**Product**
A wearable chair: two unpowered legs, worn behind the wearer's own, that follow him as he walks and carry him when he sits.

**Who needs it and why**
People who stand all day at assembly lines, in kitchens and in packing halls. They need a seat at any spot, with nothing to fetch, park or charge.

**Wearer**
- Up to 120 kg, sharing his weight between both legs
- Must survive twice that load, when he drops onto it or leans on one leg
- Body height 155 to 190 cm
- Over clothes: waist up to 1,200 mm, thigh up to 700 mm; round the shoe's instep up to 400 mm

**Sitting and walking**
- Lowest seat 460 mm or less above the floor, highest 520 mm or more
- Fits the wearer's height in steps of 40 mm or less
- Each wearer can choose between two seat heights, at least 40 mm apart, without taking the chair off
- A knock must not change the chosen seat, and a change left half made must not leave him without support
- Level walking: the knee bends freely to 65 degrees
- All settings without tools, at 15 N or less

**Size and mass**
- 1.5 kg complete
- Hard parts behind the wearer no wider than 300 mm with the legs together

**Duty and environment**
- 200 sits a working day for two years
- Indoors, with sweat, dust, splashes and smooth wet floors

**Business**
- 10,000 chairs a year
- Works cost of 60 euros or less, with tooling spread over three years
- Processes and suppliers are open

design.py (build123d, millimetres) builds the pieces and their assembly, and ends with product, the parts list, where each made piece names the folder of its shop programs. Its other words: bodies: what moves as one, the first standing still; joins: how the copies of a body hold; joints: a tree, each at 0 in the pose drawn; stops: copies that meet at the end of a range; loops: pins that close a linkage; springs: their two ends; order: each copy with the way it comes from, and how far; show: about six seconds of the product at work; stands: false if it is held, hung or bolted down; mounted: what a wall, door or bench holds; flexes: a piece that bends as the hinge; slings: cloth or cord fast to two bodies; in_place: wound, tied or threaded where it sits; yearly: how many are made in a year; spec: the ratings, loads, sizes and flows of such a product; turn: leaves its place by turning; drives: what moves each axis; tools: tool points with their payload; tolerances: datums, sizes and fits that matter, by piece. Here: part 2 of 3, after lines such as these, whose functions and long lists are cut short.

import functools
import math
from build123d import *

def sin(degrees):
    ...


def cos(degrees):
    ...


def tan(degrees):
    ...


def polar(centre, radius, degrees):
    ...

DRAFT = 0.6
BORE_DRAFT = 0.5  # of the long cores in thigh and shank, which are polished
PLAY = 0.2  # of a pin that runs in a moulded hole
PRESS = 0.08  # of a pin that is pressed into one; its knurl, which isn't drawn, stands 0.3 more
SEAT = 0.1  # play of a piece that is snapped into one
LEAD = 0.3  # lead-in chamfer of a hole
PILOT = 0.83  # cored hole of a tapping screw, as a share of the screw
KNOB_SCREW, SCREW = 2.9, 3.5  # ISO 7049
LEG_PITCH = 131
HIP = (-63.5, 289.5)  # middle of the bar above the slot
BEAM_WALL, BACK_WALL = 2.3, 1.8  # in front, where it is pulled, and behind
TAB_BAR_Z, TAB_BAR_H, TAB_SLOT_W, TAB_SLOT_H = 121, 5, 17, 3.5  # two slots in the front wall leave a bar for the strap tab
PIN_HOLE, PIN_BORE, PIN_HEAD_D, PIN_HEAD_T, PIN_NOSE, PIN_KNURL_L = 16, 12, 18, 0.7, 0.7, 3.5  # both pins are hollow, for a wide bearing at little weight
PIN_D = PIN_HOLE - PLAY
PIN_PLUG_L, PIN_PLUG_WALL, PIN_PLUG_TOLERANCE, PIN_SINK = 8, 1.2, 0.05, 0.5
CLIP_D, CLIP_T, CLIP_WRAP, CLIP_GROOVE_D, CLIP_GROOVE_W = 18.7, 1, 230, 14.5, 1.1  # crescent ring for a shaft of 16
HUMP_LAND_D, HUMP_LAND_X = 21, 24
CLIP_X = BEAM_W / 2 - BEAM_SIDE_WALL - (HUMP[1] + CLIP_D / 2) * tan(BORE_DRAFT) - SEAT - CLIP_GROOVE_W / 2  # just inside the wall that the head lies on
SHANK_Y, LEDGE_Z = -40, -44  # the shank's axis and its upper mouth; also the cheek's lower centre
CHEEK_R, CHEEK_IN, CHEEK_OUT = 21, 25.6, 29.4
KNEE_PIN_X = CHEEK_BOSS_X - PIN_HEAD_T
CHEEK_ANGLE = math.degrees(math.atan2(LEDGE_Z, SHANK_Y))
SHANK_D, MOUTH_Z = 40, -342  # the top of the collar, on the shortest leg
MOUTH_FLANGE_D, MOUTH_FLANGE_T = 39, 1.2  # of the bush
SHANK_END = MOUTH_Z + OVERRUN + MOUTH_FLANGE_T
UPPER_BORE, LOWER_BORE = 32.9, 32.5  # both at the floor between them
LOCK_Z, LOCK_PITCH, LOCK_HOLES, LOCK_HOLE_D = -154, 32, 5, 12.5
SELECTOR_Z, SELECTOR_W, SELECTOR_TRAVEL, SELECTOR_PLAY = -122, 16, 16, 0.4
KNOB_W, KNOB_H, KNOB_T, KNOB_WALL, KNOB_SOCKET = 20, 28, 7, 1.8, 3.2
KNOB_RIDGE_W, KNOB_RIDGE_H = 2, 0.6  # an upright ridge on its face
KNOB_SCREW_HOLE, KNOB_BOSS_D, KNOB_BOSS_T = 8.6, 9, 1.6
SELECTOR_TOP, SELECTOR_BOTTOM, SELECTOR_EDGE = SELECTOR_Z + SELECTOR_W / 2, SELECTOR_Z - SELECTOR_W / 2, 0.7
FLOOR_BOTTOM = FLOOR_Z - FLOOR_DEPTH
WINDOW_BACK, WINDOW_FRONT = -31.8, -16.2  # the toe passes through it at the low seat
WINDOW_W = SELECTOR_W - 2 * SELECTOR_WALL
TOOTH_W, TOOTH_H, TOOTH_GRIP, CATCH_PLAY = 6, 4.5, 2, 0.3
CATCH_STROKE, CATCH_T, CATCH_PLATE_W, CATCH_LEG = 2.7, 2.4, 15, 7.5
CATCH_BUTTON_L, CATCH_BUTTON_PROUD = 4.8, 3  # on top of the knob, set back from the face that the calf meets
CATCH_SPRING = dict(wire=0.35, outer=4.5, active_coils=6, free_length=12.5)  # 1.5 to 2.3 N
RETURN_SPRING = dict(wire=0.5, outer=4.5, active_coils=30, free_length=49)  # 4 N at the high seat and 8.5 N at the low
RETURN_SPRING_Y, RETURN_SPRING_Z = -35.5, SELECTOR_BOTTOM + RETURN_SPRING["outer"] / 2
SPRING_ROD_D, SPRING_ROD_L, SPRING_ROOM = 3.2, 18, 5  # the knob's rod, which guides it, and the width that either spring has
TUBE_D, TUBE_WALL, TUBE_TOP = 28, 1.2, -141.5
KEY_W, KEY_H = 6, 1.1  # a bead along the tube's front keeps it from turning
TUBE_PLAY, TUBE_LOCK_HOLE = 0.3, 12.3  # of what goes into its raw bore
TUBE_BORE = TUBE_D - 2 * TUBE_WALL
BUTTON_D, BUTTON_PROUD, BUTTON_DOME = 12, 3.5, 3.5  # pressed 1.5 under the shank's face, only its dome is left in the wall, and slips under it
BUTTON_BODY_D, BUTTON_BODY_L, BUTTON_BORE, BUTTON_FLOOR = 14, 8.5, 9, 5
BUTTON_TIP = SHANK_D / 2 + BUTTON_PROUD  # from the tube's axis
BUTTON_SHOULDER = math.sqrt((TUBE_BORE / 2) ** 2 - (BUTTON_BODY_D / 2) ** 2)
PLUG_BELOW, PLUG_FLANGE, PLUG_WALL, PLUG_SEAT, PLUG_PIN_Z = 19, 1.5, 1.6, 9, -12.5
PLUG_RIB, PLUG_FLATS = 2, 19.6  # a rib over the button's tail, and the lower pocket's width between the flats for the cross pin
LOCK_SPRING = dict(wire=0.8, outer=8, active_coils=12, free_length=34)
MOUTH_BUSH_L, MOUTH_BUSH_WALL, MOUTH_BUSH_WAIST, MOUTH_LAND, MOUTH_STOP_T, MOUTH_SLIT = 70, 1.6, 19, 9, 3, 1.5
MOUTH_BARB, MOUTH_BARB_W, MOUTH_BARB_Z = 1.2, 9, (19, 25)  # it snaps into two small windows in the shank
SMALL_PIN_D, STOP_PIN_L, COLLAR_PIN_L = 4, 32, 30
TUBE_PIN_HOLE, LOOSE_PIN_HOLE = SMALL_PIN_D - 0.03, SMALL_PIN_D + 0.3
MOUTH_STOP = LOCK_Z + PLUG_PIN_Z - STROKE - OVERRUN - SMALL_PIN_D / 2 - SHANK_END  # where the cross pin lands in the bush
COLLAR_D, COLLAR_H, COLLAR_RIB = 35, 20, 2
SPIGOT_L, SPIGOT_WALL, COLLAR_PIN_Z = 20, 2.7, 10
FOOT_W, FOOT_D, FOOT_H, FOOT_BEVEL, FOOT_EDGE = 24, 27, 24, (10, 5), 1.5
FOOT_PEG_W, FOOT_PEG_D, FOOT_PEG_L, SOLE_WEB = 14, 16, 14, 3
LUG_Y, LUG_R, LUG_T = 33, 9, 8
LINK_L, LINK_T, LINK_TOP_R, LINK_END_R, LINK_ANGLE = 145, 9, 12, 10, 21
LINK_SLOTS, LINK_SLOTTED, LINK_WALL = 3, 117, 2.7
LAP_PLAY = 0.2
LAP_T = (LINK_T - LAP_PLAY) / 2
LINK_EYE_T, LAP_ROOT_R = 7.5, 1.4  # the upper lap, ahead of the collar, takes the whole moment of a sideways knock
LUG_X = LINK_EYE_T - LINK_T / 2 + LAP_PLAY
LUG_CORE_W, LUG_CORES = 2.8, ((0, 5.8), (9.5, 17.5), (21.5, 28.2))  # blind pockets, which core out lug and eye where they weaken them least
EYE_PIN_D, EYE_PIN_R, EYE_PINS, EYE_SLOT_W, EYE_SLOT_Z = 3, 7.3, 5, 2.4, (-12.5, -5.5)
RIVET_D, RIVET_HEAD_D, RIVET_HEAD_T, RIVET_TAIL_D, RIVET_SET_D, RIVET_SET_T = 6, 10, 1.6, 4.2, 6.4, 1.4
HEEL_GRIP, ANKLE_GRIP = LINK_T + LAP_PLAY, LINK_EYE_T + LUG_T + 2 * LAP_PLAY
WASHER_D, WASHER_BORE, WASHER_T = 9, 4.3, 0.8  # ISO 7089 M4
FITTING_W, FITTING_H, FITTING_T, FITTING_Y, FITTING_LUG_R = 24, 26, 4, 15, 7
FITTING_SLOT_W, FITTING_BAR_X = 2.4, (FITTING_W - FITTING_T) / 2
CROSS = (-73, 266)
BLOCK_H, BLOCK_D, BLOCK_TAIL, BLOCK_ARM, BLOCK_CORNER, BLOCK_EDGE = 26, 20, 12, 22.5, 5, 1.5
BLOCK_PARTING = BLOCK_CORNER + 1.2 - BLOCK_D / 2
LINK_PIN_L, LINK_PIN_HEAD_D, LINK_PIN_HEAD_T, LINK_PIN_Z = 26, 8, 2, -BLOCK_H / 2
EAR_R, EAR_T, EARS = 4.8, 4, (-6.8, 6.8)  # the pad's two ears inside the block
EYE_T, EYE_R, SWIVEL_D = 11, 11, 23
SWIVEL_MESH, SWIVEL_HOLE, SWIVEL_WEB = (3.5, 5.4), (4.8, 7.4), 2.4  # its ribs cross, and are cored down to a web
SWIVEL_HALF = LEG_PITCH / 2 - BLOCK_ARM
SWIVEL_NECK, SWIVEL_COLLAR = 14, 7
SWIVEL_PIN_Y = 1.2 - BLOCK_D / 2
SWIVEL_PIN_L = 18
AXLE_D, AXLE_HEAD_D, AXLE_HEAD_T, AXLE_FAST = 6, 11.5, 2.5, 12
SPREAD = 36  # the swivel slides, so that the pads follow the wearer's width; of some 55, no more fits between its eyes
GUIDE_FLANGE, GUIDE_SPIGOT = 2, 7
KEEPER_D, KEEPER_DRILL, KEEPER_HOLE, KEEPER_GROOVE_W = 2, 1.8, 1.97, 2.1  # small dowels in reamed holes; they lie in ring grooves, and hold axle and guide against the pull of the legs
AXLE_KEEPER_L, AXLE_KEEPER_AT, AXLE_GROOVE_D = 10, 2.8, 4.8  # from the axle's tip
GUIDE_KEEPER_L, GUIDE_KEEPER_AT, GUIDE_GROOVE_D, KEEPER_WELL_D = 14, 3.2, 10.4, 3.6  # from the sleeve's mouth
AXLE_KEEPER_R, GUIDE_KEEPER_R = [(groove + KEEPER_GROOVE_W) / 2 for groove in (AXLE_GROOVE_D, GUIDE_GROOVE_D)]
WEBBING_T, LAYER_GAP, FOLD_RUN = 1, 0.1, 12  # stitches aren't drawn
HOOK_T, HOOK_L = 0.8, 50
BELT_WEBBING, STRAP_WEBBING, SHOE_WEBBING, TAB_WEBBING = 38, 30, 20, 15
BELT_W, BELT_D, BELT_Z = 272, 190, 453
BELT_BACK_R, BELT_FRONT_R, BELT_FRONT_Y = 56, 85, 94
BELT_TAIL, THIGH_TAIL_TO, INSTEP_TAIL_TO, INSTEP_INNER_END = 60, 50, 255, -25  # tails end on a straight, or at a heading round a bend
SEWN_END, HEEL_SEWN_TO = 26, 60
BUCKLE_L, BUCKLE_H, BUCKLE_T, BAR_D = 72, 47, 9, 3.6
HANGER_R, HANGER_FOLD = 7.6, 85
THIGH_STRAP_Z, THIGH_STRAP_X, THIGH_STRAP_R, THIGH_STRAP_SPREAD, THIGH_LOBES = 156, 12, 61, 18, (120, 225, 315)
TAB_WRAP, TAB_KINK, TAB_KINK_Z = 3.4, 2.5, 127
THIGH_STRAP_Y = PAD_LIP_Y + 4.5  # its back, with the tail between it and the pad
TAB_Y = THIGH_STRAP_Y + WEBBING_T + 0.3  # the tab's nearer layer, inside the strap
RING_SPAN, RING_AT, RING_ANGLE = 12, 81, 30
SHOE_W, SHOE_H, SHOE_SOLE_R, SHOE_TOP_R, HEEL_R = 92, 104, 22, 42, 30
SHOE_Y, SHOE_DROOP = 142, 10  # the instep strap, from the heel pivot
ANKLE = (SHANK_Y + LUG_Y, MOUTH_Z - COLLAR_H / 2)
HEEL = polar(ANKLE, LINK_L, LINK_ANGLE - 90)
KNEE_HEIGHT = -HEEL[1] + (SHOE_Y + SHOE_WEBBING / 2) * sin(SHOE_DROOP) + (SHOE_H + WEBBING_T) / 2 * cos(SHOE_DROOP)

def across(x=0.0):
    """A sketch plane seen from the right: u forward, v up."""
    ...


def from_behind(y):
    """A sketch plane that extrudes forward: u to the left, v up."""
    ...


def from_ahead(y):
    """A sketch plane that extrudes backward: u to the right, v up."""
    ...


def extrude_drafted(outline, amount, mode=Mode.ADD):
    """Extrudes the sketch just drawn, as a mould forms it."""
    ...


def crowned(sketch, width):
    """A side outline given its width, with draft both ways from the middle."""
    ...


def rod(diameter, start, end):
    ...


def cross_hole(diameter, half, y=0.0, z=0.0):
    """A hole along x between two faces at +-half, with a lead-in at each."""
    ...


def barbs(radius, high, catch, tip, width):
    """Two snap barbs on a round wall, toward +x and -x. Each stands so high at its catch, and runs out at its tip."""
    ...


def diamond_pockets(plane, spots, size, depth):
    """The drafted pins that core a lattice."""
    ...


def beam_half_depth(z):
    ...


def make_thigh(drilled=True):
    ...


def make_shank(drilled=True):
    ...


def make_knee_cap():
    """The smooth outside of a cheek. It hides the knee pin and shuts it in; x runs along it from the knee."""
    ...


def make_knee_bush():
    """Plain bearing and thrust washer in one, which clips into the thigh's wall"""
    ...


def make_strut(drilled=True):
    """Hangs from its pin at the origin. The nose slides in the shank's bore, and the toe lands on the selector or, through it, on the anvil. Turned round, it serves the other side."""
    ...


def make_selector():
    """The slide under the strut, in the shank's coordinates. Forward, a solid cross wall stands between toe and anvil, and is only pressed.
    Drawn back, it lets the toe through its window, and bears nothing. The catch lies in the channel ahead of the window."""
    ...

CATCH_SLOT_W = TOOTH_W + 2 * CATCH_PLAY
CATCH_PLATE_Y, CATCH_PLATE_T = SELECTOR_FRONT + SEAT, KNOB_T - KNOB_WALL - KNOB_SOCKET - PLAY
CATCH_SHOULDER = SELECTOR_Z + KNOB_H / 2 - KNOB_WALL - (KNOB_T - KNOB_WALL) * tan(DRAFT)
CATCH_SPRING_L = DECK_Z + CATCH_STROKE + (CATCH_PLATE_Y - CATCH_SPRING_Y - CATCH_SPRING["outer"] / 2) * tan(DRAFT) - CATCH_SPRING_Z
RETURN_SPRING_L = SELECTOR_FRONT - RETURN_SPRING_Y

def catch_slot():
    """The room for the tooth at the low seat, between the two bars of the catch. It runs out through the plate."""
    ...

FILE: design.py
def make_catch():
    """In the shank's coordinates. Its plate slides up and down between the selector's end and the knob, astride the knob's boss;
    two bars reach back from it to the block that meets the tooth"""
    top, arch = SELECTOR_Z + KNOB_H / 2 + CATCH_BUTTON_PROUD, KNOB_BOSS_D + 2 * CATCH_PLAY
    with BuildPart() as catch:
        with BuildSketch(from_behind(CATCH_PLATE_Y)):
            with Locations((0, CATCH_SHOULDER)):
                RectangleRounded(CATCH_PLATE_W, CATCH_SHOULDER - SELECTOR_Z + CATCH_LEG, 1, align=(Align.CENTER, Align.MAX))
            with Locations((0, top)):
                RectangleRounded(TOOTH_W, top - SELECTOR_TOP, 1, align=(Align.CENTER, Align.MAX))
        extrude(amount=CATCH_PLATE_T)
        with BuildSketch(from_ahead(CATCH_PLATE_Y)) as outline:
            with Locations((0, top)):
                RectangleRounded(TOOTH_W, CATCH_BUTTON_PROUD + PLAY, 1, align=(Align.CENTER, Align.MAX))
        extrude_drafted(outline, CATCH_BUTTON_L - CATCH_PLATE_T)
        with BuildSketch(from_ahead(CATCH_PLATE_Y)) as outline:
            with Locations((0, SELECTOR_TOP - CATCH_T / 2)):
                Rectangle(WINDOW_W - PLAY, CATCH_T)
        extrude_drafted(outline, CATCH_PLATE_Y - WINDOW_FRONT)
        with BuildSketch(from_behind(CATCH_PLATE_Y)):
            with Locations((0, SELECTOR_Z + CATCH_STROKE - CATCH_LEG)):
                SlotCenterToCenter(2 * CATCH_LEG, arch, rotation=90)
        extrude(amount=CATCH_PLATE_T, mode=Mode.SUBTRACT)
        add(catch_slot(), mode=Mode.SUBTRACT)
    return catch.part


def make_knob():
    """The selector's front end, open toward -z, with +y downward. Its rim stops the slide when it is drawn back.
    It shuts the catch in, and seats the return spring round a rod."""
    spring = (0, SELECTOR_Z - RETURN_SPRING_Z)
    with BuildPart() as knob:
        with BuildSketch() as outline:
            RectangleRounded(KNOB_W + 0.2, KNOB_H, 2.5)
        extrude_drafted(outline, KNOB_T)
        fillet(knob.edges().group_by(Axis.Z)[-1], 1.2)
        with BuildSketch(Plane.XY.offset(KNOB_T)) as outline:
            SlotOverall(KNOB_H - 2 * KNOB_WALL, KNOB_RIDGE_W, rotation=90)
        extrude_drafted(outline, KNOB_RIDGE_H)
        with BuildSketch() as outline:
            RectangleRounded(SELECTOR_W + 0.3, KNOB_H - 2 * KNOB_WALL, 0.8)
            with Locations((0, -KNOB_H / 2)):  # the notch for the catch's button
                Rectangle(CATCH_SLOT_W, 4 * KNOB_WALL)
        extrude_drafted(outline, KNOB_T - KNOB_WALL, mode=Mode.SUBTRACT)
        with BuildSketch(Plane.XY.offset(KNOB_SOCKET)):
            Circle(KNOB_BOSS_D / 2)
            with Locations(spring):
                Circle(SPRING_ROOM / 2)
        extrude(amount=KNOB_T - KNOB_SOCKET - 1)
        with BuildSketch(Plane((*spring, KNOB_SOCKET), z_dir=(0, 0, -1))) as outline:
            Circle(SPRING_ROD_D / 2)
        extrude_drafted(outline, SPRING_ROD_L)
        chamfer(knob.edges().group_by(Axis.Z)[0], 2 * LEAD)
        with Locations((0, 0, KNOB_T + KNOB_RIDGE_H)):
            CounterBoreHole(1.6, 3.1, KNOB_T + KNOB_RIDGE_H - KNOB_SOCKET - KNOB_BOSS_T)
    return knob.part


# ================================================================ inner leg; z = 0 on top of the collar, on the shank's axis
LOCK_ON_TUBE, TUBE_L = LOCK_Z - MOUTH_Z, TUBE_TOP - MOUTH_Z
CROSS_PIN_Z = LOCK_ON_TUBE + PLUG_PIN_Z  # it holds the plug, and is the stop against pulling the leg out


def tube_section():
    """An extrusion of even wall, with its bead toward +y."""
    with BuildSketch() as section:
        for inset, mode in ((0, Mode.ADD), (TUBE_WALL, Mode.SUBTRACT)):
            Circle(TUBE_D / 2 - inset, mode=mode)
            RectangleRounded(KEY_W - 2 * inset, TUBE_D / 2 + KEY_H - inset, 0.4, align=(Align.CENTER, Align.MIN), mode=mode)
    return section.sketch


def make_inner_tube():
    with BuildPart() as tube:
        extrude(tube_section(), amount=TUBE_L)
        add(rod(TUBE_LOCK_HOLE, (0, 0, LOCK_ON_TUBE), (0, -TUBE_D, LOCK_ON_TUBE)), mode=Mode.SUBTRACT)
        add(rod(TUBE_PIN_HOLE, (-TUBE_D, 0, CROSS_PIN_Z), (TUBE_D, 0, CROSS_PIN_Z)), mode=Mode.SUBTRACT)
        add(rod(TUBE_PIN_HOLE, (0, -TUBE_D, COLLAR_PIN_Z), (0, TUBE_D, COLLAR_PIN_Z)), mode=Mode.SUBTRACT)
    return tube.part


def make_lock_plug():
    """Pinned in the top of the tube. It guides the button, which lies along -y from the origin, and seats its spring.
    The wearer's weight levers the button's tail up against the rib, and the cross pin holds the plug down"""
    radius, top = (TUBE_BORE - TUBE_PLAY) / 2, TUBE_TOP - LOCK_Z
    narrow = radius - (top + PLUG_BELOW) * tan(1.5 * DRAFT)
    with BuildPart() as plug:
        add(turned([
            (0, -PLUG_BELOW), (narrow - 0.5, -PLUG_BELOW), (narrow, 0.5 - PLUG_BELOW), (radius, top), (TUBE_D / 2 - 0.1, top),
            (TUBE_D / 2 - 0.1, top + PLUG_FLANGE), (0, top + PLUG_FLANGE)]))
        for end, way in ((top + PLUG_FLANGE, -1), (-PLUG_BELOW, 1)):
            with BuildSketch(Plane((0, 0, end), (way, 0, 0), (0, 0, way))) as outline:
                Circle((radius if way < 0 else narrow) - PLUG_WALL)
                if way < 0:
                    with Locations((0, BUTTON_BODY_L - BUTTON_SHOULDER)):
                        Rectangle(TUBE_D, PLUG_RIB, mode=Mode.SUBTRACT)
                else:
                    Rectangle(PLUG_FLATS, TUBE_D, mode=Mode.INTERSECT)
            extrude_drafted(outline, abs(end) - 1, mode=Mode.SUBTRACT)
        add(rod(BUTTON_BODY_D + PLAY + 2 * PLUG_WALL, (0, -radius, 0), (0, radius, 0)) & rod(2 * radius - PLUG_WALL, (0, 0, -PLUG_BELOW), (0, 0, top)))
        add([button_guide(), rod(LOOSE_PIN_HOLE, (-TUBE_D, 0, PLUG_PIN_Z), (TUBE_D, 0, PLUG_PIN_Z))], mode=Mode.SUBTRACT)
    return plug.part


def button_guide():
    with BuildPart() as guide:
        with BuildSketch(from_behind(-TUBE_D / 2)) as outline:
            Circle((BUTTON_BODY_D + PLAY) / 2 + (TUBE_D / 2 + PLUG_SEAT) * tan(DRAFT))
        extrude_drafted(outline, TUBE_D / 2 + PLUG_SEAT)
    return guide.part


BUTTON_L = BUTTON_TIP - BUTTON_SHOULDER + BUTTON_BODY_L
BUTTON_TRAVEL = BUTTON_TIP + PLUG_SEAT - BUTTON_L
BUTTON_DOME_R = ((BUTTON_D / 2) ** 2 + BUTTON_DOME**2) / (2 * BUTTON_DOME)
BUTTON_PROFILE = [  # radius and height, from the rim of the dome, whose tip is at z = 0
    (BUTTON_D / 2, BUTTON_DOME), (BUTTON_D / 2, BUTTON_L - BUTTON_BODY_L), (BUTTON_BODY_D / 2, BUTTON_L - BUTTON_BODY_L),
    (BUTTON_BODY_D / 2, BUTTON_L), (BUTTON_BORE / 2, BUTTON_L), (BUTTON_BORE / 2, BUTTON_FLOOR), (0, BUTTON_FLOOR),
]
KNEE_PIN_L, STRUT_PIN_L = 2 * KNEE_PIN_X + PIN_HEAD_T + PIN_NOSE, 2 * HUMP_LAND_X + PIN_HEAD_T + PIN_NOSE


def rivet_profile(grip):
    """From under the head at z = 0, without the end that is set."""
    return [
        (0, RIVET_HEAD_T), (RIVET_HEAD_D / 2 - 0.8, RIVET_HEAD_T), (RIVET_HEAD_D / 2, RIVET_HEAD_T - 0.8), (RIVET_HEAD_D / 2, 0),
        (RIVET_D / 2, 0), (RIVET_D / 2, -grip), (RIVET_TAIL_D / 2, -grip),
    ]


def turned(profile):
    with BuildPart() as part:
        with BuildSketch(Plane.XZ):
            Polygon(*profile, align=None)
        revolve(axis=Axis.Z)
    return part.part


def pin_outside(length):
    """From its nose at z = 0. It slides through all its holes; only the knurled seat under the head is pressed in, until the head stops it."""
    head = length - PIN_HEAD_T
    seat = head - PIN_KNURL_L
    return [
        (PIN_D / 2 - PIN_NOSE / 2, 0), (PIN_D / 2, PIN_NOSE), (PIN_D / 2, seat - 0.5), ((PIN_HOLE + PRESS) / 2, seat),
        ((PIN_HOLE + PRESS) / 2, head), (PIN_HEAD_D / 2, head), (PIN_HEAD_D / 2, length),
    ]


def big_pin(length):
    bore = PIN_BORE / 2
    return turned([*pin_outside(length), (bore + PIN_SINK, length), (bore, length - PIN_SINK), (bore, PIN_SINK), (bore + PIN_SINK, 0)])


def make_knee_pin():
    """Fast in one cheek, and shut in by the caps; the bushes turn on it"""
    return big_pin(KNEE_PIN_L)


CLIP_GROOVE_Z = HUMP_LAND_X + PIN_NOSE + CLIP_X  # from the nose of the strut's pin


def make_strut_pin():
    """Its knurl keeps it from turning; its head outside and a ring inside hold it to one wall of the thigh. The strut turns on it along its whole hub"""
    with BuildPart() as pin:
        add(big_pin(STRUT_PIN_L))
        with BuildSketch(Plane.XY.offset(CLIP_GROOVE_Z)):
            Circle(PIN_HEAD_D / 2)
            Circle(CLIP_GROOVE_D / 2, mode=Mode.SUBTRACT)
        extrude(amount=CLIP_GROOVE_W / 2, both=True, mode=Mode.SUBTRACT)
    return pin.part


def make_pin_plug():
    """A cup that closes each end of the strut's pin; it is pressed flush into the reamed bore, at z = 0."""
    outer, inner = (PIN_BORE + PRESS) / 2, PIN_BORE / 2 - PIN_PLUG_WALL
    return turned([(0, 0), (outer, 0), (outer, 2 * LEAD - PIN_PLUG_L), (outer - LEAD, -PIN_PLUG_L), (inner + 0.1, -PIN_PLUG_L), (inner, -PIN_PLUG_WALL), (0, -PIN_PLUG_WALL)])


def make_lock_button():
    with BuildPart() as button:
        with BuildSketch(Plane.XZ):
            with BuildLine():
                RadiusArc((0, 0), BUTTON_PROFILE[0], -BUTTON_DOME_R)
                Polyline(*BUTTON_PROFILE, (0, 0))
            make_face()
        revolve(axis=Axis.Z)
    return button.part


LOCK_SPRING_L = BUTTON_TIP - BUTTON_FLOOR + PLUG_SEAT


def coil(sizes, length):
    outer, inner = sizes["outer"] / 2, sizes["outer"] / 2 - sizes["wire"]
    return turned([(inner, 0), (outer, 0), (outer, length), (inner, length)])


def make_lock_spring():
    return coil(LOCK_SPRING, LOCK_SPRING_L)


def make_catch_spring():
    return coil(CATCH_SPRING, CATCH_SPRING_L)


def make_return_spring():
    return coil(RETURN_SPRING, RETURN_SPRING_L)


MOUTH_BORE = LOWER_BORE + 2 * (FLOOR_BOTTOM - SHANK_END) * tan(BORE_DRAFT)
MOUTH_SEAM, MOUTH_NOTCH = KEY_W / 2 + PLAY, LOCK_HOLE_D / 2 + LEAD


def bush_wall(z, depth=0.0):
    """A point of the mouth bush's wall, which follows the shank's bore, so deep under its outside."""
    return (MOUTH_BORE - SEAT) / 2 - z * tan(BORE_DRAFT) - depth, z


def make_mouth_bush():
    """One of the two half shells in the shank's mouth, on the side of +x. Their lands, one at each end, guide the tube, and its bead runs in their seam.
    The cross pin comes down the slot and lands in a cradle above the barb, whose arm has 2 of room to give. To take the leg out, the barbs are pressed in"""
    land, top, wall = (TUBE_D + TUBE_PLAY) / 2, MOUTH_BUSH_L, MOUTH_BUSH_WALL
    upper, root, slot = top - MOUTH_LAND, MOUTH_STOP - MOUTH_STOP_T, SMALL_PIN_D / 2 + LEAD
    cradle = MOUTH_STOP + slot
    with BuildPart() as bush:
        add(turned([
            (land + 0.5, -MOUTH_FLANGE_T), (MOUTH_FLANGE_D / 2, -MOUTH_FLANGE_T), (MOUTH_FLANGE_D / 2, 0), bush_wall(0), bush_wall(top - 1), bush_wall(top, 0.6),
            (land + 0.5, top), (land, top - 0.5), (land, upper), bush_wall(upper - 1, wall),
            bush_wall(cradle + 1, wall), (land + LEAD, cradle), (land + LEAD, root), bush_wall(root - 1, wall),
            bush_wall(MOUTH_LAND, wall), (land, MOUTH_LAND - 1), (land, 0.5 - MOUTH_FLANGE_T)]))
        split(bisect_by=across(MOUTH_SEAM))
        with BuildSketch(across()):
            for side in (1, -1):  # the waist between the lands
                with Locations((side * (MOUTH_BUSH_WAIST + TUBE_D) / 2, top / 2)):
                    Rectangle(TUBE_D, top - 2 * MOUTH_LAND - 4)
            Polygon((-slot, cradle), (slot, cradle), (slot, top - 2), (slot + 1, top), (-slot - 1, top), (-slot, top - 2), align=None)
            with Locations((0, cradle)):
                Circle(slot)
            with Locations((0, root - 2)):  # the slit round the arm
                Rectangle(MOUTH_BARB_W + 2 * MOUTH_SLIT, root - 2 - MOUTH_BARB_Z[0] + MOUTH_SLIT, align=(Align.CENTER, Align.MAX))
                Rectangle(MOUTH_BARB_W, root - 2 - MOUTH_BARB_Z[0], align=(Align.CENTER, Align.MAX), mode=Mode.SUBTRACT)
        extrude(amount=SHANK_D, mode=Mode.SUBTRACT)
        with Locations((0, 0, top)):  # the way of the lock button
            Box(2 * MOUTH_NOTCH, SHANK_D, top, mode=Mode.SUBTRACT)
        add(barbs(bush_wall(MOUTH_BARB_Z[0])[0], MOUTH_BARB + SEAT / 2, *MOUTH_BARB_Z, MOUTH_BARB_W).split(Plane.YZ))
    return bush.part


def collar_cells(plane, middle):
    """Pockets in one side of the collar: a narrow one between these x, and at either hand a cross of ribs."""
    inner, outer, high = LINK_T / 2, COLLAR_D / 2 + 0.5, COLLAR_H - 2 * COLLAR_RIB
    with BuildPart() as pins:
        with BuildSketch(plane) as outline:
            for side in (1, -1):
                with Locations((side * (inner + outer) / 2, -COLLAR_H / 2)):
                    Rectangle(outer - inner, high)
                    for turn in (1, -1):
                        Rectangle(COLLAR_H + 3, COLLAR_RIB - 0.4, rotation=turn * math.degrees(math.atan2(high, outer - inner)), mode=Mode.SUBTRACT)
            with Locations((sum(middle) / 2, -COLLAR_H / 2)):
                Rectangle(middle[1] - middle[0], high)
        extrude_drafted(outline, COLLAR_D / 2 + 1 - COLLAR_RIB)
    return pins.part


def lug_cores():
    """Pockets in the lug's middle plane: the first from inside the spigot, the others from below."""
    cores = []
    for k, (start, end) in enumerate(LUG_CORES):
        z, way = (-COLLAR_H, 1) if k else (0, -1)
        with BuildPart() as core:
            with BuildSketch(Plane((LUG_X + LUG_T / 2, (start + end) / 2, z), (0, 1, 0), (0, 0, way))) as outline:
                SlotOverall(end - start, LUG_CORE_W)
            extrude_drafted(outline, COLLAR_H - COLLAR_RIB - 0.5)
        cores.append(core.part)
    return cores


def make_collar_right(drilled=True):
    """Plugs the inner tube, carries the foot, and holds the heel link by a lug on the outer side."""
    spine, lug_root = LINK_T / 2 - COLLAR_RIB, COLLAR_D / 2 + 0.5
    with BuildPart() as collar:
        Cylinder(COLLAR_D / 2, COLLAR_H, align=(Align.CENTER, Align.CENTER, Align.MAX))
        chamfer(collar.edges().group_by(Axis.Z)[0], 0.6)
        add([collar_cells(from_behind(-COLLAR_D / 2 - 1), (-spine, spine)), collar_cells(from_ahead(COLLAR_D / 2 + 1), (-spine, spine))], mode=Mode.SUBTRACT)
        with BuildSketch() as outline:
            Circle((TUBE_BORE - TUBE_PLAY) / 2)
            Circle(TUBE_BORE / 2 - SPIGOT_WALL, mode=Mode.SUBTRACT)
        extrude_drafted(outline, SPIGOT_L)
        chamfer(collar.edges().group_by(Axis.Z)[-1].sort_by(SortBy.RADIUS)[-1], 0.6)
        with BuildSketch(from_behind(0)) as outline:  # the lug is rooted in the collar's middle web
            with Locations((-LUG_X - LUG_T / 2, -COLLAR_H / 2)):
                Rectangle(LUG_T + 2 * lug_root * tan(DRAFT), COLLAR_H - 0.4)
        extrude_drafted(outline, lug_root)
        with BuildSketch(across(LUG_X)):
            with BuildLine():
                nose = ThreePointArc(*[polar((LUG_Y, -COLLAR_H / 2), LUG_R, a) for a in (-89, 0, 89)])
                Polyline(nose @ 1, (lug_root, -0.4), (lug_root, 0.4 - COLLAR_H), nose @ 0)
            make_face()
        extrude(amount=LUG_T, dir=(1, 0, 0))
        with Locations((LUG_X + LUG_T / 2, 0, 0)):
            add(cross_hole(RIVET_D + PLAY, LUG_T / 2, LUG_Y, -COLLAR_H / 2), mode=Mode.SUBTRACT)
        add(lug_cores(), mode=Mode.SUBTRACT)
        # the foot's peg, cored round its screw boss
        with BuildSketch(Plane((0, 0, -COLLAR_H), (1, 0, 0), (0, 0, -1))) as outline:
            RectangleRounded(FOOT_PEG_W, FOOT_PEG_D, 3)
        extrude_drafted(outline, FOOT_PEG_L)
        with BuildSketch(Plane.XY.offset(-COLLAR_H - FOOT_PEG_L)) as outline:
            RectangleRounded(FOOT_PEG_W - 4, FOOT_PEG_D - 4, 1)
            Circle(3.3, mode=Mode.SUBTRACT)
            Rectangle(FOOT_PEG_W, 2, mode=Mode.SUBTRACT)
            Rectangle(2, FOOT_PEG_D, mode=Mode.SUBTRACT)
            Circle(SCREW * PILOT / 2 + 0.05)
        extrude_drafted(outline, FOOT_PEG_L - 1, mode=Mode.SUBTRACT)
        if drilled:
            add(rod(LOOSE_PIN_HOLE, (0, -TUBE_D, COLLAR_PIN_Z), (0, TUBE_D, COLLAR_PIN_Z)), mode=Mode.SUBTRACT)
    return collar.part


def make_collar_left():
    return mirror(make_collar_right(), Plane.YZ)


def make_foot():
    """Rubber; its top at z = 0. The screw and its washer lie sunk in the sole."""
    with BuildPart() as foot:
        with BuildSketch() as plan:
            Rectangle(FOOT_W, FOOT_D)
            fillet(plan.vertices().group_by(Axis.Y)[-1], 10)
            fillet(plan.vertices().group_by(Axis.Y)[0], 2.5)
        extrude(amount=-FOOT_H)
        with BuildSketch(Plane.YZ):
            with Locations((-FOOT_D / 2, -FOOT_H)):
                Polygon((0, 0), (FOOT_BEVEL[0], 0), (0, FOOT_BEVEL[1]), align=None)
        extrude(amount=FOOT_W, both=True, mode=Mode.SUBTRACT)
        fillet([e for e in foot.edges() if e.bounding_box().max.Z < FOOT_BEVEL[1] - FOOT_H + 0.1], FOOT_EDGE)
        with BuildSketch(Plane((0, 0, 0), (1, 0, 0), (0, 0, -1))) as outline:
            RectangleRounded(FOOT_PEG_W, FOOT_PEG_D, 3)
        extrude_drafted(outline, FOOT_PEG_L, mode=Mode.SUBTRACT)
        with Locations(Plane((0, 0, -FOOT_H), z_dir=(0, 0, -1))):
            CounterBoreHole(2, WASHER_D / 2 + 0.3, FOOT_H - FOOT_PEG_L - SOLE_WEB)
    return foot.part

def link_core():
    """The slots in the link's front edge that keep its walls even."""
    with BuildPart() as core:
        with BuildSketch(from_ahead(LINK_TOP_R + 1)) as outline:
            with Locations((0, -LINK_L / 2)):
                with GridLocations(1, LINK_SLOTTED / LINK_SLOTS, 1, LINK_SLOTS):
                    RectangleRounded(LINK_T - 2 * LINK_WALL, LINK_SLOTTED / LINK_SLOTS - LINK_WALL, 1)
            with Locations(((LINK_EYE_T - LINK_T) / 2, sum(EYE_SLOT_Z) / 2)):
                RectangleRounded(EYE_SLOT_W, EYE_SLOT_Z[1] - EYE_SLOT_Z[0], 0.8)
        extrude_drafted(outline, LINK_TOP_R + LINK_END_R - 1.5)
    return core.part


def make_heel_link_right():
    """Hangs from its upper pivot at the origin, with a lap at each end."""
    splay = math.degrees(math.asin((LINK_TOP_R - LINK_END_R) / LINK_L))
    with BuildSketch(Plane.YZ) as side:
        with BuildLine():
            top = ThreePointArc(*[polar((0, 0), LINK_TOP_R, a) for a in (-splay, 90, 180 + splay)])
            end = ThreePointArc(*[polar((0, -LINK_L), LINK_END_R, a) for a in (180 + splay, -90, -splay)])
            Line(top @ 1, end @ 0)
            Line(end @ 1, top @ 0)
        make_face()
    with BuildPart() as link:
        add(crowned(side.sketch, LINK_T))
        fillet([e for e in link.edges() if abs(e.center().X) > LINK_T / 2 - 0.1], 0.8)
        with BuildSketch(Plane.XZ):
            with Locations((LUG_X - LAP_PLAY, -LINK_TOP_R - LAP_ROOT_R / 2)):
                RectangleRounded(LINK_T, 3 * LINK_TOP_R, LAP_ROOT_R, align=(Align.MIN, Align.MIN))
            with Locations((LAP_PLAY / 2, LINK_END_R + 1 + LAP_ROOT_R / 2 - LINK_L)):
                RectangleRounded(LINK_T, 3 * LINK_TOP_R, LAP_ROOT_R, align=(Align.MAX, Align.MAX))
        extrude(amount=2 * LINK_TOP_R, both=True, mode=Mode.SUBTRACT)
        add(link_core(), mode=Mode.SUBTRACT)
        with BuildSketch(across(LUG_X - LAP_PLAY)):
            with PolarLocations(EYE_PIN_R, EYE_PINS, 0, 180, endpoint=True):
                Circle(EYE_PIN_D / 2)
        extrude(amount=LINK_WALL - LINK_EYE_T, mode=Mode.SUBTRACT)
        add([rod(RIVET_D + PLAY, (-LINK_T, 0, z), (LINK_T, 0, z)) for z in (0, -LINK_L)], mode=Mode.SUBTRACT)
    return link.part


def make_heel_link_left():
    return mirror(make_heel_link_right(), Plane.YZ)


def make_heel_fitting():
    """A plate with a round bar at each side, to which a half of the heel band is sewn, and a lug toward its pivot at the origin. Turned over, it serves the other side."""
    back = FITTING_Y - FITTING_T / 2
    with BuildPart() as lug:
        with BuildSketch(from_ahead(back)) as outline:
            with Locations((-LINK_T / 4, 0)):
                Rectangle(LAP_T + 0.1, FITTING_H)
        extrude_drafted(outline, back + FITTING_LUG_R + 1)
        with BuildSketch(across()):
            with BuildLine():
                nose = ThreePointArc(*[polar((0, 0), FITTING_LUG_R, a) for a in (98, 180, 262)])
                Polyline(nose @ 1, (back, -FITTING_LUG_R - 2), (back, FITTING_LUG_R + 2), nose @ 0)
            make_face()
        extrude(amount=LINK_T, both=True, mode=Mode.INTERSECT)
    with BuildPart() as fitting:
        with BuildSketch():
            with Locations((0, FITTING_Y)):
                SlotOverall(FITTING_W, FITTING_T)
        extrude(amount=FITTING_H / 2, both=True)
        with BuildSketch():
            with Locations((FITTING_BAR_X, FITTING_Y)):
                Rectangle(FITTING_T / 2 + FITTING_SLOT_W, 2 * FITTING_T, align=(Align.MAX, Align.CENTER))
                Circle(FITTING_T / 2, mode=Mode.SUBTRACT)
            mirror(about=Plane.YZ)
        extrude(amount=SHOE_WEBBING / 2 + 0.6, both=True, mode=Mode.SUBTRACT)
        add(lug.part)
        add(rod(RIVET_D + PLAY, (-LINK_T, 0, 0), (1, 0, 0)), mode=Mode.SUBTRACT)
    return fitting.part


def rivet(grip):
    """A shoulder rivet, set over a washer."""
    under = -grip - WASHER_T
    return turned([*rivet_profile(grip), (RIVET_TAIL_D / 2, under), (RIVET_SET_D / 2, under), (RIVET_SET_D / 2, under - RIVET_SET_T / 2), (RIVET_TAIL_D / 2, under - RIVET_SET_T), (0, under - RIVET_SET_T)])


def make_heel_rivet():
    return rivet(HEEL_GRIP)


def make_ankle_rivet():
    return rivet(ANKLE_GRIP)


# ================================================================ cross link
def block_fork():
    """The fork of a block, for the swivel's eye."""
    with BuildPart() as slot:
        with BuildSketch(Plane((BLOCK_ARM + BLOCK_H, 0, 0), (0, -1, 0), (-1, 0, 0))) as outline:
            Rectangle(EYE_T + PLAY + 0.8, 2 * BLOCK_H)
        extrude_drafted(outline, BLOCK_H + SWIVEL_D / 2 + 0.5)
    return slot.part


def make_link_block():
    """Turns on the pad's ears at the origin, and forks along +x. Turned over, it serves the other side."""
    with BuildPart() as block:
        for way in (1, -1):
            with BuildSketch(Plane((0, BLOCK_PARTING, 0), (1, 0, 0), (0, way, 0))) as outline:
                with Locations((BLOCK_ARM, 0)):
                    Circle(BLOCK_H / 2)
                    Rectangle(BLOCK_ARM + BLOCK_TAIL, BLOCK_H, align=(Align.MAX, Align.CENTER))
            extrude_drafted(outline, BLOCK_D / 2 - way * BLOCK_PARTING)
        fillet(block.edges().group_by(Axis.Y)[0], BLOCK_EDGE)
        split(bisect_by=Plane((BLOCK_CORNER - BLOCK_TAIL, -BLOCK_D / 2, 0), z_dir=(1, 1, 0)))
        add(block_fork(), mode=Mode.SUBTRACT)
        with BuildSketch(from_ahead(BLOCK_D / 2)) as outline:
            RectangleRounded(16, 2 * (EARS[1] + EAR_T / 2 + PLAY) + 0.4, 1)
        extrude_drafted(outline, BLOCK_D - 3.5, mode=Mode.SUBTRACT)
        add(rod(SMALL_PIN_D - PRESS, (0, 0, -BLOCK_H), (0, 0, BLOCK_H)), mode=Mode.SUBTRACT)
        add(rod(SMALL_PIN_D - PRESS, (BLOCK_ARM, SWIVEL_PIN_Y, 0), (BLOCK_ARM, BLOCK_D, 0)), mode=Mode.SUBTRACT)
    return block.part


LINK_PIN_PROFILE = [
    (0, -LINK_PIN_HEAD_T), (LINK_PIN_HEAD_D / 2 - 1, -LINK_PIN_HEAD_T), (LINK_PIN_HEAD_D / 2, 1 - LINK_PIN_HEAD_T), (LINK_PIN_HEAD_D / 2, 0),
    (SMALL_PIN_D / 2, 0), (SMALL_PIN_D / 2, LINK_PIN_L - 0.5), (SMALL_PIN_D / 2 - 0.4, LINK_PIN_L), (0, LINK_PIN_L),
]


def make_link_pin():
    """Pressed into the block from below, where the knurl under its head holds it; it turns in the pad's ears."""
    return turned(LINK_PIN_PROFILE)


SWIVEL_PIN_PROFILE = [(0, 0), (SMALL_PIN_D / 2 - 0.4, 0), (SMALL_PIN_D / 2, 0.5), (SMALL_PIN_D / 2, SWIVEL_PIN_L), (0, SWIVEL_PIN_L)]


def make_swivel_pin():
    """Pressed into the block's fork, and knurled at the end that goes in last"""
    return turned(SWIVEL_PIN_PROFILE)


def swivel_half(length, bore, bore_from, plain_rows=0):
    """An eye at the origin and a round body along +x, cored from above and below down to a web and to the wall round its bore."""
    above, (along, aside) = Plane((0, 0, SWIVEL_D / 2 + 0.5), (1, 0, 0), (0, 0, -1)), SWIVEL_MESH
    rows = range(int((length - SWIVEL_NECK) // along) - 1 - plain_rows)
    spots = [(SWIVEL_NECK + SWIVEL_COLLAR / 2 + k * along, i * aside) for k in rows for i in range(-2, 3) if (i + k) % 2]
    with BuildPart() as cores:
        with BuildSketch(above) as outline:
            with Locations((SWIVEL_NECK - 1, 0)):
                RectangleRounded(SWIVEL_NECK + EYE_R + 2, EYE_T - 5.6, 1, align=(Align.MAX, Align.CENTER))
        extrude_drafted(outline, above.origin.Z - SWIVEL_WEB / 2)
        add(diamond_pockets(above, [(SWIVEL_NECK, 0), *spots], SWIVEL_HOLE, above.origin.Z - SWIVEL_WEB / 2))
        mirror(about=Plane.XY)
        add(rod(SMALL_PIN_D + 4, (0, -EYE_T, 0), (0, EYE_T, 0)), mode=Mode.SUBTRACT)
        add(turned([(0, bore_from - 2.4), (bore / 2 + 2, bore_from - 1.5), (bore / 2 + 2, length), (0, length)]).rotate(Axis.Y, 90), mode=Mode.SUBTRACT)
    with BuildPart() as half:
        with BuildSketch() as outline:
            with Locations((SWIVEL_NECK + 1, 0)):
                Rectangle(SWIVEL_NECK + 1 + SWIVEL_D, EYE_T, align=(Align.MAX, Align.CENTER))
        extrude_drafted(outline, SWIVEL_D / 2)
        with BuildSketch(Plane.XZ):
            Circle(EYE_R)
            Polygon(polar((0, 0), EYE_R, 85), polar((0, 0), EYE_R, -85), (SWIVEL_NECK + 1, 1.2 - EYE_R), (SWIVEL_NECK + 1, EYE_R - 1.2), align=None)
        extrude(amount=EYE_T, both=True, mode=Mode.INTERSECT)
        mirror(about=Plane.XY)
        radius = SWIVEL_D / 2
        add(turned([(0, SWIVEL_NECK - 0.9), (radius, SWIVEL_NECK + 0.3), (radius, length - 0.5), (radius - 0.5, length), (0, length)]).rotate(Axis.Y, 90))
        add(cores.part, mode=Mode.SUBTRACT)
        add(rod(SMALL_PIN_D + PLAY, (0, -EYE_T, 0), (0, EYE_T, 0)), mode=Mode.SUBTRACT)
    return half.part


SHORT_HALF = SWIVEL_NECK + SWIVEL_COLLAR
LONG_HALF = 2 * SWIVEL_HALF - SHORT_HALF - GUIDE_FLANGE
AXLE_L = AXLE_FAST + GUIDE_FLANGE + GUIDE_SPIGOT + SPREAD
SLEEVE_DEPTH = GUIDE_SPIGOT + SPREAD + AXLE_HEAD_T + 0.6
SLEEVE_MOUTH = AXLE_HEAD_D + 2 * PLAY + 2 * SLEEVE_DEPTH * tan(DRAFT)
AXLE_PROFILE = [  # from under its head at z = 0
    (0, -AXLE_HEAD_T), (AXLE_HEAD_D / 2 - 0.8, -AXLE_HEAD_T), (AXLE_HEAD_D / 2, 0.8 - AXLE_HEAD_T), (AXLE_HEAD_D / 2, 0),
    (AXLE_D / 2, 0), (AXLE_D / 2, AXLE_L - 0.6), (AXLE_D / 2 - 0.5, AXLE_L), (0, AXLE_L),
]


def keeper_groove(root, z):
    """What a ring groove for the keepers takes away, at this height."""
    low, high = z - KEEPER_GROOVE_W / 2, z + KEEPER_GROOVE_W / 2
    return turned([(root / 2, low), (root, low), (root, high), (root / 2, high)])


def make_swivel_axle():
    """Pushed into the stud until it bottoms, and pinned there; its head keeps it in the sleeve"""
    with BuildPart() as axle:
        add(turned(AXLE_PROFILE))
        add(keeper_groove(AXLE_GROOVE_D, AXLE_L - AXLE_KEEPER_AT), mode=Mode.SUBTRACT)
    return axle.part


def make_swivel_guide():
    """The axle's bearing and end stop, pinned in the sleeve's mouth by two keepers. Its spigot points to -z."""
    mouth, bore = (SLEEVE_MOUTH - PLAY) / 2, (AXLE_D + PLAY) / 2
    tip, rim = mouth - GUIDE_SPIGOT * tan(DRAFT), SWIVEL_D / 2 - 0.5
    with BuildPart() as guide:
        add(turned([
            (bore + (GUIDE_SPIGOT + GUIDE_FLANGE) * tan(DRAFT), -GUIDE_SPIGOT), (tip - 0.4, -GUIDE_SPIGOT), (tip, 0.4 - GUIDE_SPIGOT), (mouth, 0),
            (rim, 0), (rim, GUIDE_FLANGE), (bore + 0.4, GUIDE_FLANGE), (bore, GUIDE_FLANGE - 0.4)]))
        add(keeper_groove(GUIDE_GROOVE_D, -GUIDE_KEEPER_AT), mode=Mode.SUBTRACT)
    return guide.part


AXLE_KEEPER = (SHORT_HALF - AXLE_FAST + AXLE_KEEPER_AT, 0, AXLE_KEEPER_R)  # along y, in the stud
GUIDE_KEEPERS = [(LONG_HALF - GUIDE_KEEPER_AT, side * GUIDE_KEEPER_R) for side in (1, -1)]  # along z, in the sleeve


def stud_core():
    return rod(AXLE_D - PRESS, (SHORT_HALF - AXLE_FAST, 0, 0), (SHORT_HALF, 0, 0))


def make_swivel_stud(drilled=True):
    """The short half of the swivel."""
    with BuildPart() as stud:
        add(swivel_half(SHORT_HALF, AXLE_GROOVE_D + 2 * KEEPER_D, SHORT_HALF - AXLE_FAST))
        add(stud_core(), mode=Mode.SUBTRACT)
        if drilled:
            add(rod(KEEPER_HOLE, Vector(AXLE_KEEPER) - (0, EYE_T, 0), Vector(AXLE_KEEPER) + (0, EYE_T, 0)), mode=Mode.SUBTRACT)
    return stud.part


def sleeve_core():
    with BuildPart() as core:
        with BuildSketch(Plane((LONG_HALF, 0, 0), z_dir=(-1, 0, 0))) as outline:
            Circle(SLEEVE_MOUTH / 2)
        extrude_drafted(outline, SLEEVE_DEPTH)
    return core.part


def make_swivel_sleeve(drilled=True):
    """The long half. It turns on the axle as the legs stride, and slides on it as they part."""
    with BuildPart() as sleeve:
        add(swivel_half(LONG_HALF, SLEEVE_MOUTH, LONG_HALF - SLEEVE_DEPTH, plain_rows=1))
        add(sleeve_core(), mode=Mode.SUBTRACT)
        for way in (1, -1):  # flat-bottomed wells, in which the drill starts square
            with BuildSketch(Plane((0, 0, way * SWIVEL_D / 2), (1, 0, 0), (0, 0, -way))) as outline:
                with Locations(*GUIDE_KEEPERS):
                    Circle(KEEPER_WELL_D / 2)
            extrude_drafted(outline, (SWIVEL_D - GUIDE_KEEPER_L) / 2, mode=Mode.SUBTRACT)
        if drilled:
            add([rod(KEEPER_HOLE, (*spot, -SWIVEL_D), (*spot, SWIVEL_D)) for spot in GUIDE_KEEPERS], mode=Mode.SUBTRACT)
    return sleeve.part


# ================================================================ straps
def strap_run(wraps):
    """A strap that is led round circles (u, v, radius; positive turns left), between two ends of radius 0: the heading of each straight."""
    return [math.degrees(math.atan2(b[1] - a[1], b[0] - a[0]) - math.asin((b[2] - a[2]) / math.dist(a[:2], b[:2]))) for a, b in zip(wraps, wraps[1:])]


def on_strap(wrap, heading, left=0.0):
    """Where a strap with this heading touches a circle, so far to the left of its middle."""
    return polar(wrap, wrap[2] - left, heading - 90)


def strap_turn(wrap, before, after):
    return (after - before) % 360 if wrap[2] > 0 else -((before - after) % 360)


def tail(wrap, heading, length):
    """A strap's end: so far on from where it leaves a circle, or before it, if negative."""
    return (*polar(on_strap(wrap, heading), length, heading), 0)


def webbing(wraps, width):
    """The strap, standing along z."""
    headings = strap_run(wraps)
    with BuildPart() as strap:
        with BuildSketch():
            with BuildLine():
                for left in (WEBBING_T / 2, -WEBBING_T / 2):
                    for a, b, heading in zip(wraps, wraps[1:], headings):
                        Line(on_strap(a, heading, left), on_strap(b, heading, left))
                    for wrap, before, after in zip(wraps[1:], headings, headings[1:]):
                        ThreePointArc(*[on_strap(wrap, before + share * strap_turn(wrap, before, after), left) for share in (0, 0.5, 1)])
                for end, heading in ((wraps[0], headings[0]), (wraps[-1], headings[-1])):
                    Line(on_strap(end, heading, WEBBING_T / 2), on_strap(end, heading, -WEBBING_T / 2))
            make_face()
        extrude(amount=width / 2, both=True)
    return strap.part


LAYER, HOOKED = WEBBING_T + LAYER_GAP, WEBBING_T + HOOK_T  # from one layer to the next: sewn, and closed by hook tape
BAR_WRAP = (BAR_D + WEBBING_T) / 2
HANGER_Y = HIP[0] - HANGER_R - WEBBING_T / 2
HANGER_TOP = BELT_Z + BELT_WEBBING / 2 - HIP[1]
BUCKLE_Y = BELT_D - BAR_WRAP
BUCKLE_BAR_X = (BUCKLE_L - BAR_D) / 2
RING_BARS = [polar(polar((0, 0), RING_AT, RING_ANGLE), side * RING_SPAN / 2, RING_ANGLE + 90) for side in (1, -1)]
THIGH_BENDS = [polar((0, 0), THIGH_STRAP_SPREAD, a) for a in THIGH_LOBES]
INSTEP_BEND = (SHOE_W / 2 - SHOE_TOP_R, SHOE_H / 2 - SHOE_TOP_R)
INSTEP_TAIL_BEND = (-INSTEP_BEND[0] - HOOKED, INSTEP_BEND[1])


def kink(before, bar, layer):
    """Where a strap that comes from the wrap before, and has turned round a bar, lands on itself."""
    heading, way = strap_run([before, bar])[0], math.copysign(1, bar[2])
    lands = polar(on_strap(bar, heading, way * layer), -FOLD_RUN, heading)
    return (*polar(lands, way * FOLD_RUN, heading + 90), -way * FOLD_RUN)


def back_over(wraps, layer):
    """The same bends the other way, one layer further out."""
    return [(u, v, -radius - math.copysign(layer, radius)) for u, v, radius in reversed(wraps)]


def belt_wraps():
    """The middle of its back is at the origin; both ends fold back through the buckle, and are hooked on at the back."""
    bends = [(BELT_W / 2 - BELT_BACK_R, BELT_BACK_R, BELT_BACK_R), (BELT_W / 2 - BELT_FRONT_R, BELT_FRONT_Y, BELT_FRONT_R)]
    bar, back = (BUCKLE_BAR_X, BUCKLE_Y, -BAR_WRAP), back_over(bends, HOOKED)
    right = [*bends, bar, kink(bends[-1], bar, HOOKED), *back, tail(back[-1], 180, BELT_TAIL)]
    return [(-u, v, radius) for u, v, radius in reversed(right)] + right


def hanger_wraps():
    """u forward and v up from the pad's bar: down from the belt, round the bar, and back up onto itself, where it is hooked on."""
    radius = HANGER_R + WEBBING_T / 2
    fold = (HOOKED - radius + HANGER_FOLD, HANGER_FOLD, -HANGER_FOLD)
    return [(-radius, HANGER_TOP, 0), (0, 0, radius), fold, tail(fold, 90, HANGER_TOP - HANGER_FOLD)]


def thigh_strap_wraps():
    """Round the right thigh at the origin: sewn to itself round the ring's rear bar, folded back round the front one, and hooked on."""
    bends = [(*centre, -THIGH_STRAP_R) for centre in reversed(THIGH_BENDS)]
    sewn, free, back = (*RING_BARS[1], BAR_WRAP), (*RING_BARS[0], BAR_WRAP), back_over(bends, HOOKED)
    u, v, radius = kink(back_over(bends[:1], 0)[0], (*sewn[:2], -BAR_WRAP), LAYER)
    start = (u, v, -radius)
    return [tail(start, strap_run([sewn, bends[0]])[0] + 180, -SEWN_END), start, sewn, *bends, free, kink(bends[-1], free, HOOKED), *back, tail(back[-1], THIGH_TAIL_TO, 1)]


def tab_wraps():
    """u forward and v up from the knee: down from the thigh strap, in and out through the beam's slots, and up again under itself."""
    top, turn = THIGH_STRAP_Z + STRAP_WEBBING / 2, (TAB_Y - TAB_KINK, TAB_KINK_Z)
    bar = (beam_half_depth(TAB_BAR_Z) - BEAM_WALL / 2 - 0.2, TAB_BAR_Z, -TAB_WRAP)
    return [(TAB_Y + LAYER, top, 0), (*turn, -TAB_KINK - LAYER), bar, (*turn, TAB_KINK), (TAB_Y, top, 0)]


def heel_band_wraps():
    """The right half, from above, with the heel pivot at the origin: back from the instep strap, round the fitting's bar, and sewn to itself."""
    x, bar = SHOE_W / 2 + WEBBING_T, (FITTING_BAR_X, FITTING_Y, (FITTING_T + WEBBING_T) / 2)
    bend = (x - HEEL_R, FITTING_Y + bar[2] + HEEL_R, -HEEL_R)
    back = back_over([bend], LAYER)[0]
    return [(x, SHOE_Y + SHOE_WEBBING / 2, 0), bend, bar, back, tail(back, HEEL_SEWN_TO, 1)]


def instep_strap_wraps():
    """From behind: up inside itself and over the instep, under the sole, and over the instep again, where it is hooked on."""
    sole, under, last = (SHOE_W / 2 - SHOE_SOLE_R, SHOE_SOLE_R - SHOE_H / 2), SHOE_TOP_R - HOOKED, (*INSTEP_TAIL_BEND, SHOE_TOP_R)
    return [
        (SHOE_W / 2 - HOOKED, INSTEP_INNER_END, 0), (*INSTEP_BEND, under), (*INSTEP_TAIL_BEND, under), (-sole[0], sole[1], SHOE_SOLE_R), (*sole, SHOE_SOLE_R),
        (*INSTEP_BEND, SHOE_TOP_R), last, tail(last, INSTEP_TAIL_TO, 1)]


def make_belt():
    return webbing(belt_wraps(), BELT_WEBBING)


def make_hanger():
    return webbing(hanger_wraps(), STRAP_WEBBING)


def make_thigh_strap():
    return webbing(thigh_strap_wraps(), STRAP_WEBBING)


def make_heel_band():
    return webbing(heel_band_wraps(), SHOE_WEBBING)


def make_instep_strap():
    return webbing(instep_strap_wraps(), SHOE_WEBBING)


def make_strap_tab():
    """A loop round the beam's bar, with both ends sewn to the thigh strap."""
    return webbing(tab_wraps(), TAB_WEBBING)


# ================================================================ bought parts
def flat_hook(width):
    """Hook tape along +x, standing along z."""
    with BuildPart() as tape:
        Box(HOOK_L, HOOK_T, width, align=(Align.MIN, Align.CENTER, Align.CENTER))
    return tape.part


def bent_hook(wrap, heading, width):
    """Hook tape inside a strap's last bend, up to this heading."""
    radius = wrap[2] - HOOKED / 2
    sweep_angle = math.degrees(HOOK_L / radius)
    with BuildPart() as tape:
        with BuildSketch(Plane((*wrap[:2], 0), (cos(heading - 90), sin(heading - 90), 0), (sin(heading - 90), -cos(heading - 90), 0))):
            with Locations((radius, 0)):
                Rectangle(HOOK_T, width)
        revolve(axis=Axis((*wrap[:2], 0), (0, 0, -1)), revolution_arc=sweep_angle)
    return tape.part


def make_belt_hook():
    return flat_hook(BELT_WEBBING)


def make_hanger_hook():
    return flat_hook(STRAP_WEBBING)


def make_thigh_hook():
    return bent_hook(thigh_strap_wraps()[-2], THIGH_TAIL_TO, STRAP_WEBBING)


def make_instep_hook():
    return bent_hook(instep_strap_wraps()[-2], INSTEP_TAIL_TO, SHOE_WEBBING)


def make_pin_clip():
    """A crescent retaining ring, open toward +x: it is pushed on from the side. That it narrows toward its tips isn't drawn"""
    with BuildPart() as clip:
        with BuildSketch():
            Circle(CLIP_D / 2)
            Circle(CLIP_GROOVE_D / 2, mode=Mode.SUBTRACT)
            with Locations((CLIP_GROOVE_D / 2 * cos(180 - CLIP_WRAP / 2), 0)):
                Rectangle(CLIP_D, 2 * CLIP_D, align=(Align.MIN, Align.CENTER), mode=Mode.SUBTRACT)
        extrude(amount=CLIP_T / 2, both=True)
    return clip.part


def make_strap_ring():
    """Rectangular loop for 30 mm webbing; its bars stand along z."""
    with BuildPart() as ring:
        with BuildSketch(Plane.XZ, mode=Mode.PRIVATE) as path:
            RectangleRounded(RING_SPAN, STRAP_WEBBING + 2 * BAR_D, BAR_D - 0.6)
        with BuildSketch(Plane((RING_SPAN / 2, 0, 0))):
            Circle(BAR_D / 2)
        sweep(path=path.wire().rotate(Axis.X, 90))
    return ring.part


def buckle_half(side, body):
    """One end of a side-release buckle for 38 mm webbing: a body so long, two arms, and the bar for the belt."""
    with BuildPart() as half:
        with BuildSketch(Plane.XZ):
            with Locations((side * (BUCKLE_L / 2 - (body + 10) / 2), 0)):
                RectangleRounded(body + 10, BUCKLE_H, 4)
        extrude(amount=BUCKLE_T / 2, both=True)
        fillet(half.edges().group_by(Axis.Y)[0] + half.edges().group_by(Axis.Y)[-1], 1.5)
        with Locations((side * BUCKLE_L / 2, 0, 0)):
            Box(20, BUCKLE_T, BELT_WEBBING + 1, mode=Mode.SUBTRACT)
        add(rod(BAR_D, (side * BUCKLE_BAR_X, 0, 2 - BUCKLE_H / 2), (side * BUCKLE_BAR_X, 0, BUCKLE_H / 2 - 2)))
    return half.part


def make_buckle_socket():
    with BuildPart() as socket:
        add(buckle_half(1, BUCKLE_L - 26))
        with Locations((0, 0, 0)):
            Box(BUCKLE_L - 26, BUCKLE_T - 3, BUCKLE_H - 5, mode=Mode.SUBTRACT)
        with Locations((6, 0, BUCKLE_H / 2), (6, 0, -BUCKLE_H / 2)):
            Box(16, BUCKLE_T, 12, mode=Mode.SUBTRACT)
    return socket.part


def make_buckle_latch():
    with BuildPart() as latch:
        add(buckle_half(-1, 6))
        with BuildSketch(Plane.XZ):
            Rectangle(BUCKLE_L - 28, 6)
            for side in (1, -1):
                arm = [(14 - BUCKLE_L / 2, 15), (13, 16), (13, 18), (7, 22.5), (-2, 22.5), (-2, 19), (14 - BUCKLE_L / 2, 19)]
                Polygon(*[(x, side * z) for x, z in arm][::side], align=None)
        extrude(amount=BUCKLE_T / 2 - 1.6, both=True)
    return latch.part


def tapping_screw(d, length):
    """ISO 7049 pan head, with a cross recess."""
    head, high = 1.9 * d, 0.83 * d
    with BuildPart() as screw:
        add(turned([(0, -length), (0.1 * d, -length), (d / 2, 0.8 * d - length), (d / 2, 0), (head / 2, 0), (head / 2, high), (0, high)]))
        fillet(screw.edges().group_by(Axis.Z)[-1], 0.45 * high)
        with BuildSketch(Plane.XY.offset(high)):
            Rectangle(d, 0.22 * d)
            Rectangle(0.22 * d, d)
        extrude(amount=-0.55 * high, mode=Mode.SUBTRACT)
    return screw.part


def dowel(d, length):
    """ISO 2338."""
    lead = d / 10
    return turned([(0, 0), (d / 2 - lead, 0), (d / 2, lead), (d / 2, length - lead), (d / 2 - lead, length), (0, length)])


def make_washer():
    return turned([(WASHER_BORE / 2, 0), (WASHER_D / 2, 0), (WASHER_D / 2, WASHER_T), (WASHER_BORE / 2, WASHER_T)])


# ================================================================ places
SIDES = (1, -1)  # right, left
X, Y, Z = Vector(1, 0, 0), Vector(0, 1, 0), Vector(0, 0, 1)


def facing(origin, z_dir, x_dir=None):
    return Plane(origin=origin, x_dir=x_dir, z_dir=z_dir).location


def knee(side):
    return Location((side * LEG_PITCH / 2, 0, KNEE_HEIGHT))


def mouth(side):
    return knee(side) * Location((0, SHANK_Y, MOUTH_Z))


def shoe(side):
    return knee(side) * Location((0, *HEEL), (-SHOE_DROOP, 0, 0))


def turned_over(side):
    return Location((0, 0, 0), (0, 90 - 90 * side, 0))


def block(side):
    return knee(side) * Location((0, *CROSS))


def thigh_loop(side):
    back = THIGH_STRAP_R - THIGH_STRAP_SPREAD * sin(THIGH_LOBES[1])
    return knee(side) * Location((side * THIGH_STRAP_X, THIGH_STRAP_Y + back, THIGH_STRAP_Z)) * turned_over(side)


WAIST = Location((0, HANGER_Y - WEBBING_T, KNEE_HEIGHT + BELT_Z))
SWIVEL = Location((0, CROSS[0], KNEE_HEIGHT + CROSS[1]))
STUD, SLEEVE = SWIVEL * facing(X * SWIVEL_HALF, Z, -X), SWIVEL * Location(X * -SWIVEL_HALF)
SOLE_SEAT = -COLLAR_H - FOOT_PEG_L - SOLE_WEB

if __name__ == "__main__":
    thigh, shank, knee_cap, knee_bush, strut = make_thigh(), make_shank(), make_knee_cap(), make_knee_bush(), make_strut()
    knee_pin, strut_pin, selector, knob = make_knee_pin(), make_strut_pin(), make_selector(), make_knob()
    inner_tube, lock_plug, lock_button, mouth_bush, foot = make_inner_tube(), make_lock_plug(), make_lock_button(), make_mouth_bush(), make_foot()
    lock_spring, heel_fitting, heel_rivet, ankle_rivet, washer = make_lock_spring(), make_heel_fitting(), make_heel_rivet(), make_ankle_rivet(), make_washer()
    hanger, thigh_strap, strap_tab, strap_ring = make_hanger(), make_thigh_strap(), make_strap_tab(), make_strap_ring()
    heel_band, instep_strap, pin_clip = make_heel_band(), make_instep_strap(), make_pin_clip()
    catch, catch_spring, return_spring = make_catch(), make_catch_spring(), make_return_spring()
    belt_hook, hanger_hook, thigh_hook, instep_hook = make_belt_hook(), make_hanger_hook(), make_thigh_hook(), make_instep_hook()
    link_block, link_pin, swivel_pin, pin_plug = make_link_block(), make_link_pin(), make_swivel_pin(), make_pin_plug()
    knob_screw, foot_screw = tapping_screw(KNOB_SCREW, 9.5), tapping_screw(SCREW, 13)
    stop_pin, collar_pin, guide_keeper = dowel(SMALL_PIN_D, STOP_PIN_L), dowel(SMALL_PIN_D, COLLAR_PIN_L), dowel(KEEPER_D, GUIDE_KEEPER_L)
    cheek_way = (0, cos(CHEEK_ANGLE), sin(CHEEK_ANGLE))
    ankles = [knee(s) * facing((s * (LUG_X + LUG_T), *ANKLE), X * s) for s in SIDES]
    heels = [knee(s) * facing((s * (HEEL_GRIP - LINK_T / 2), *HEEL), X * s) for s in SIDES]
    assembly = Compound(children=[
        *[knee(s) * thigh for s in SIDES],  # Thigh
        *[knee(s) * shank for s in SIDES],  # Shank
        *[knee(s) * facing(X * k * CHEEK_OUT, X * k, cheek_way) * knee_cap for s in SIDES for k in SIDES],  # Knee cap
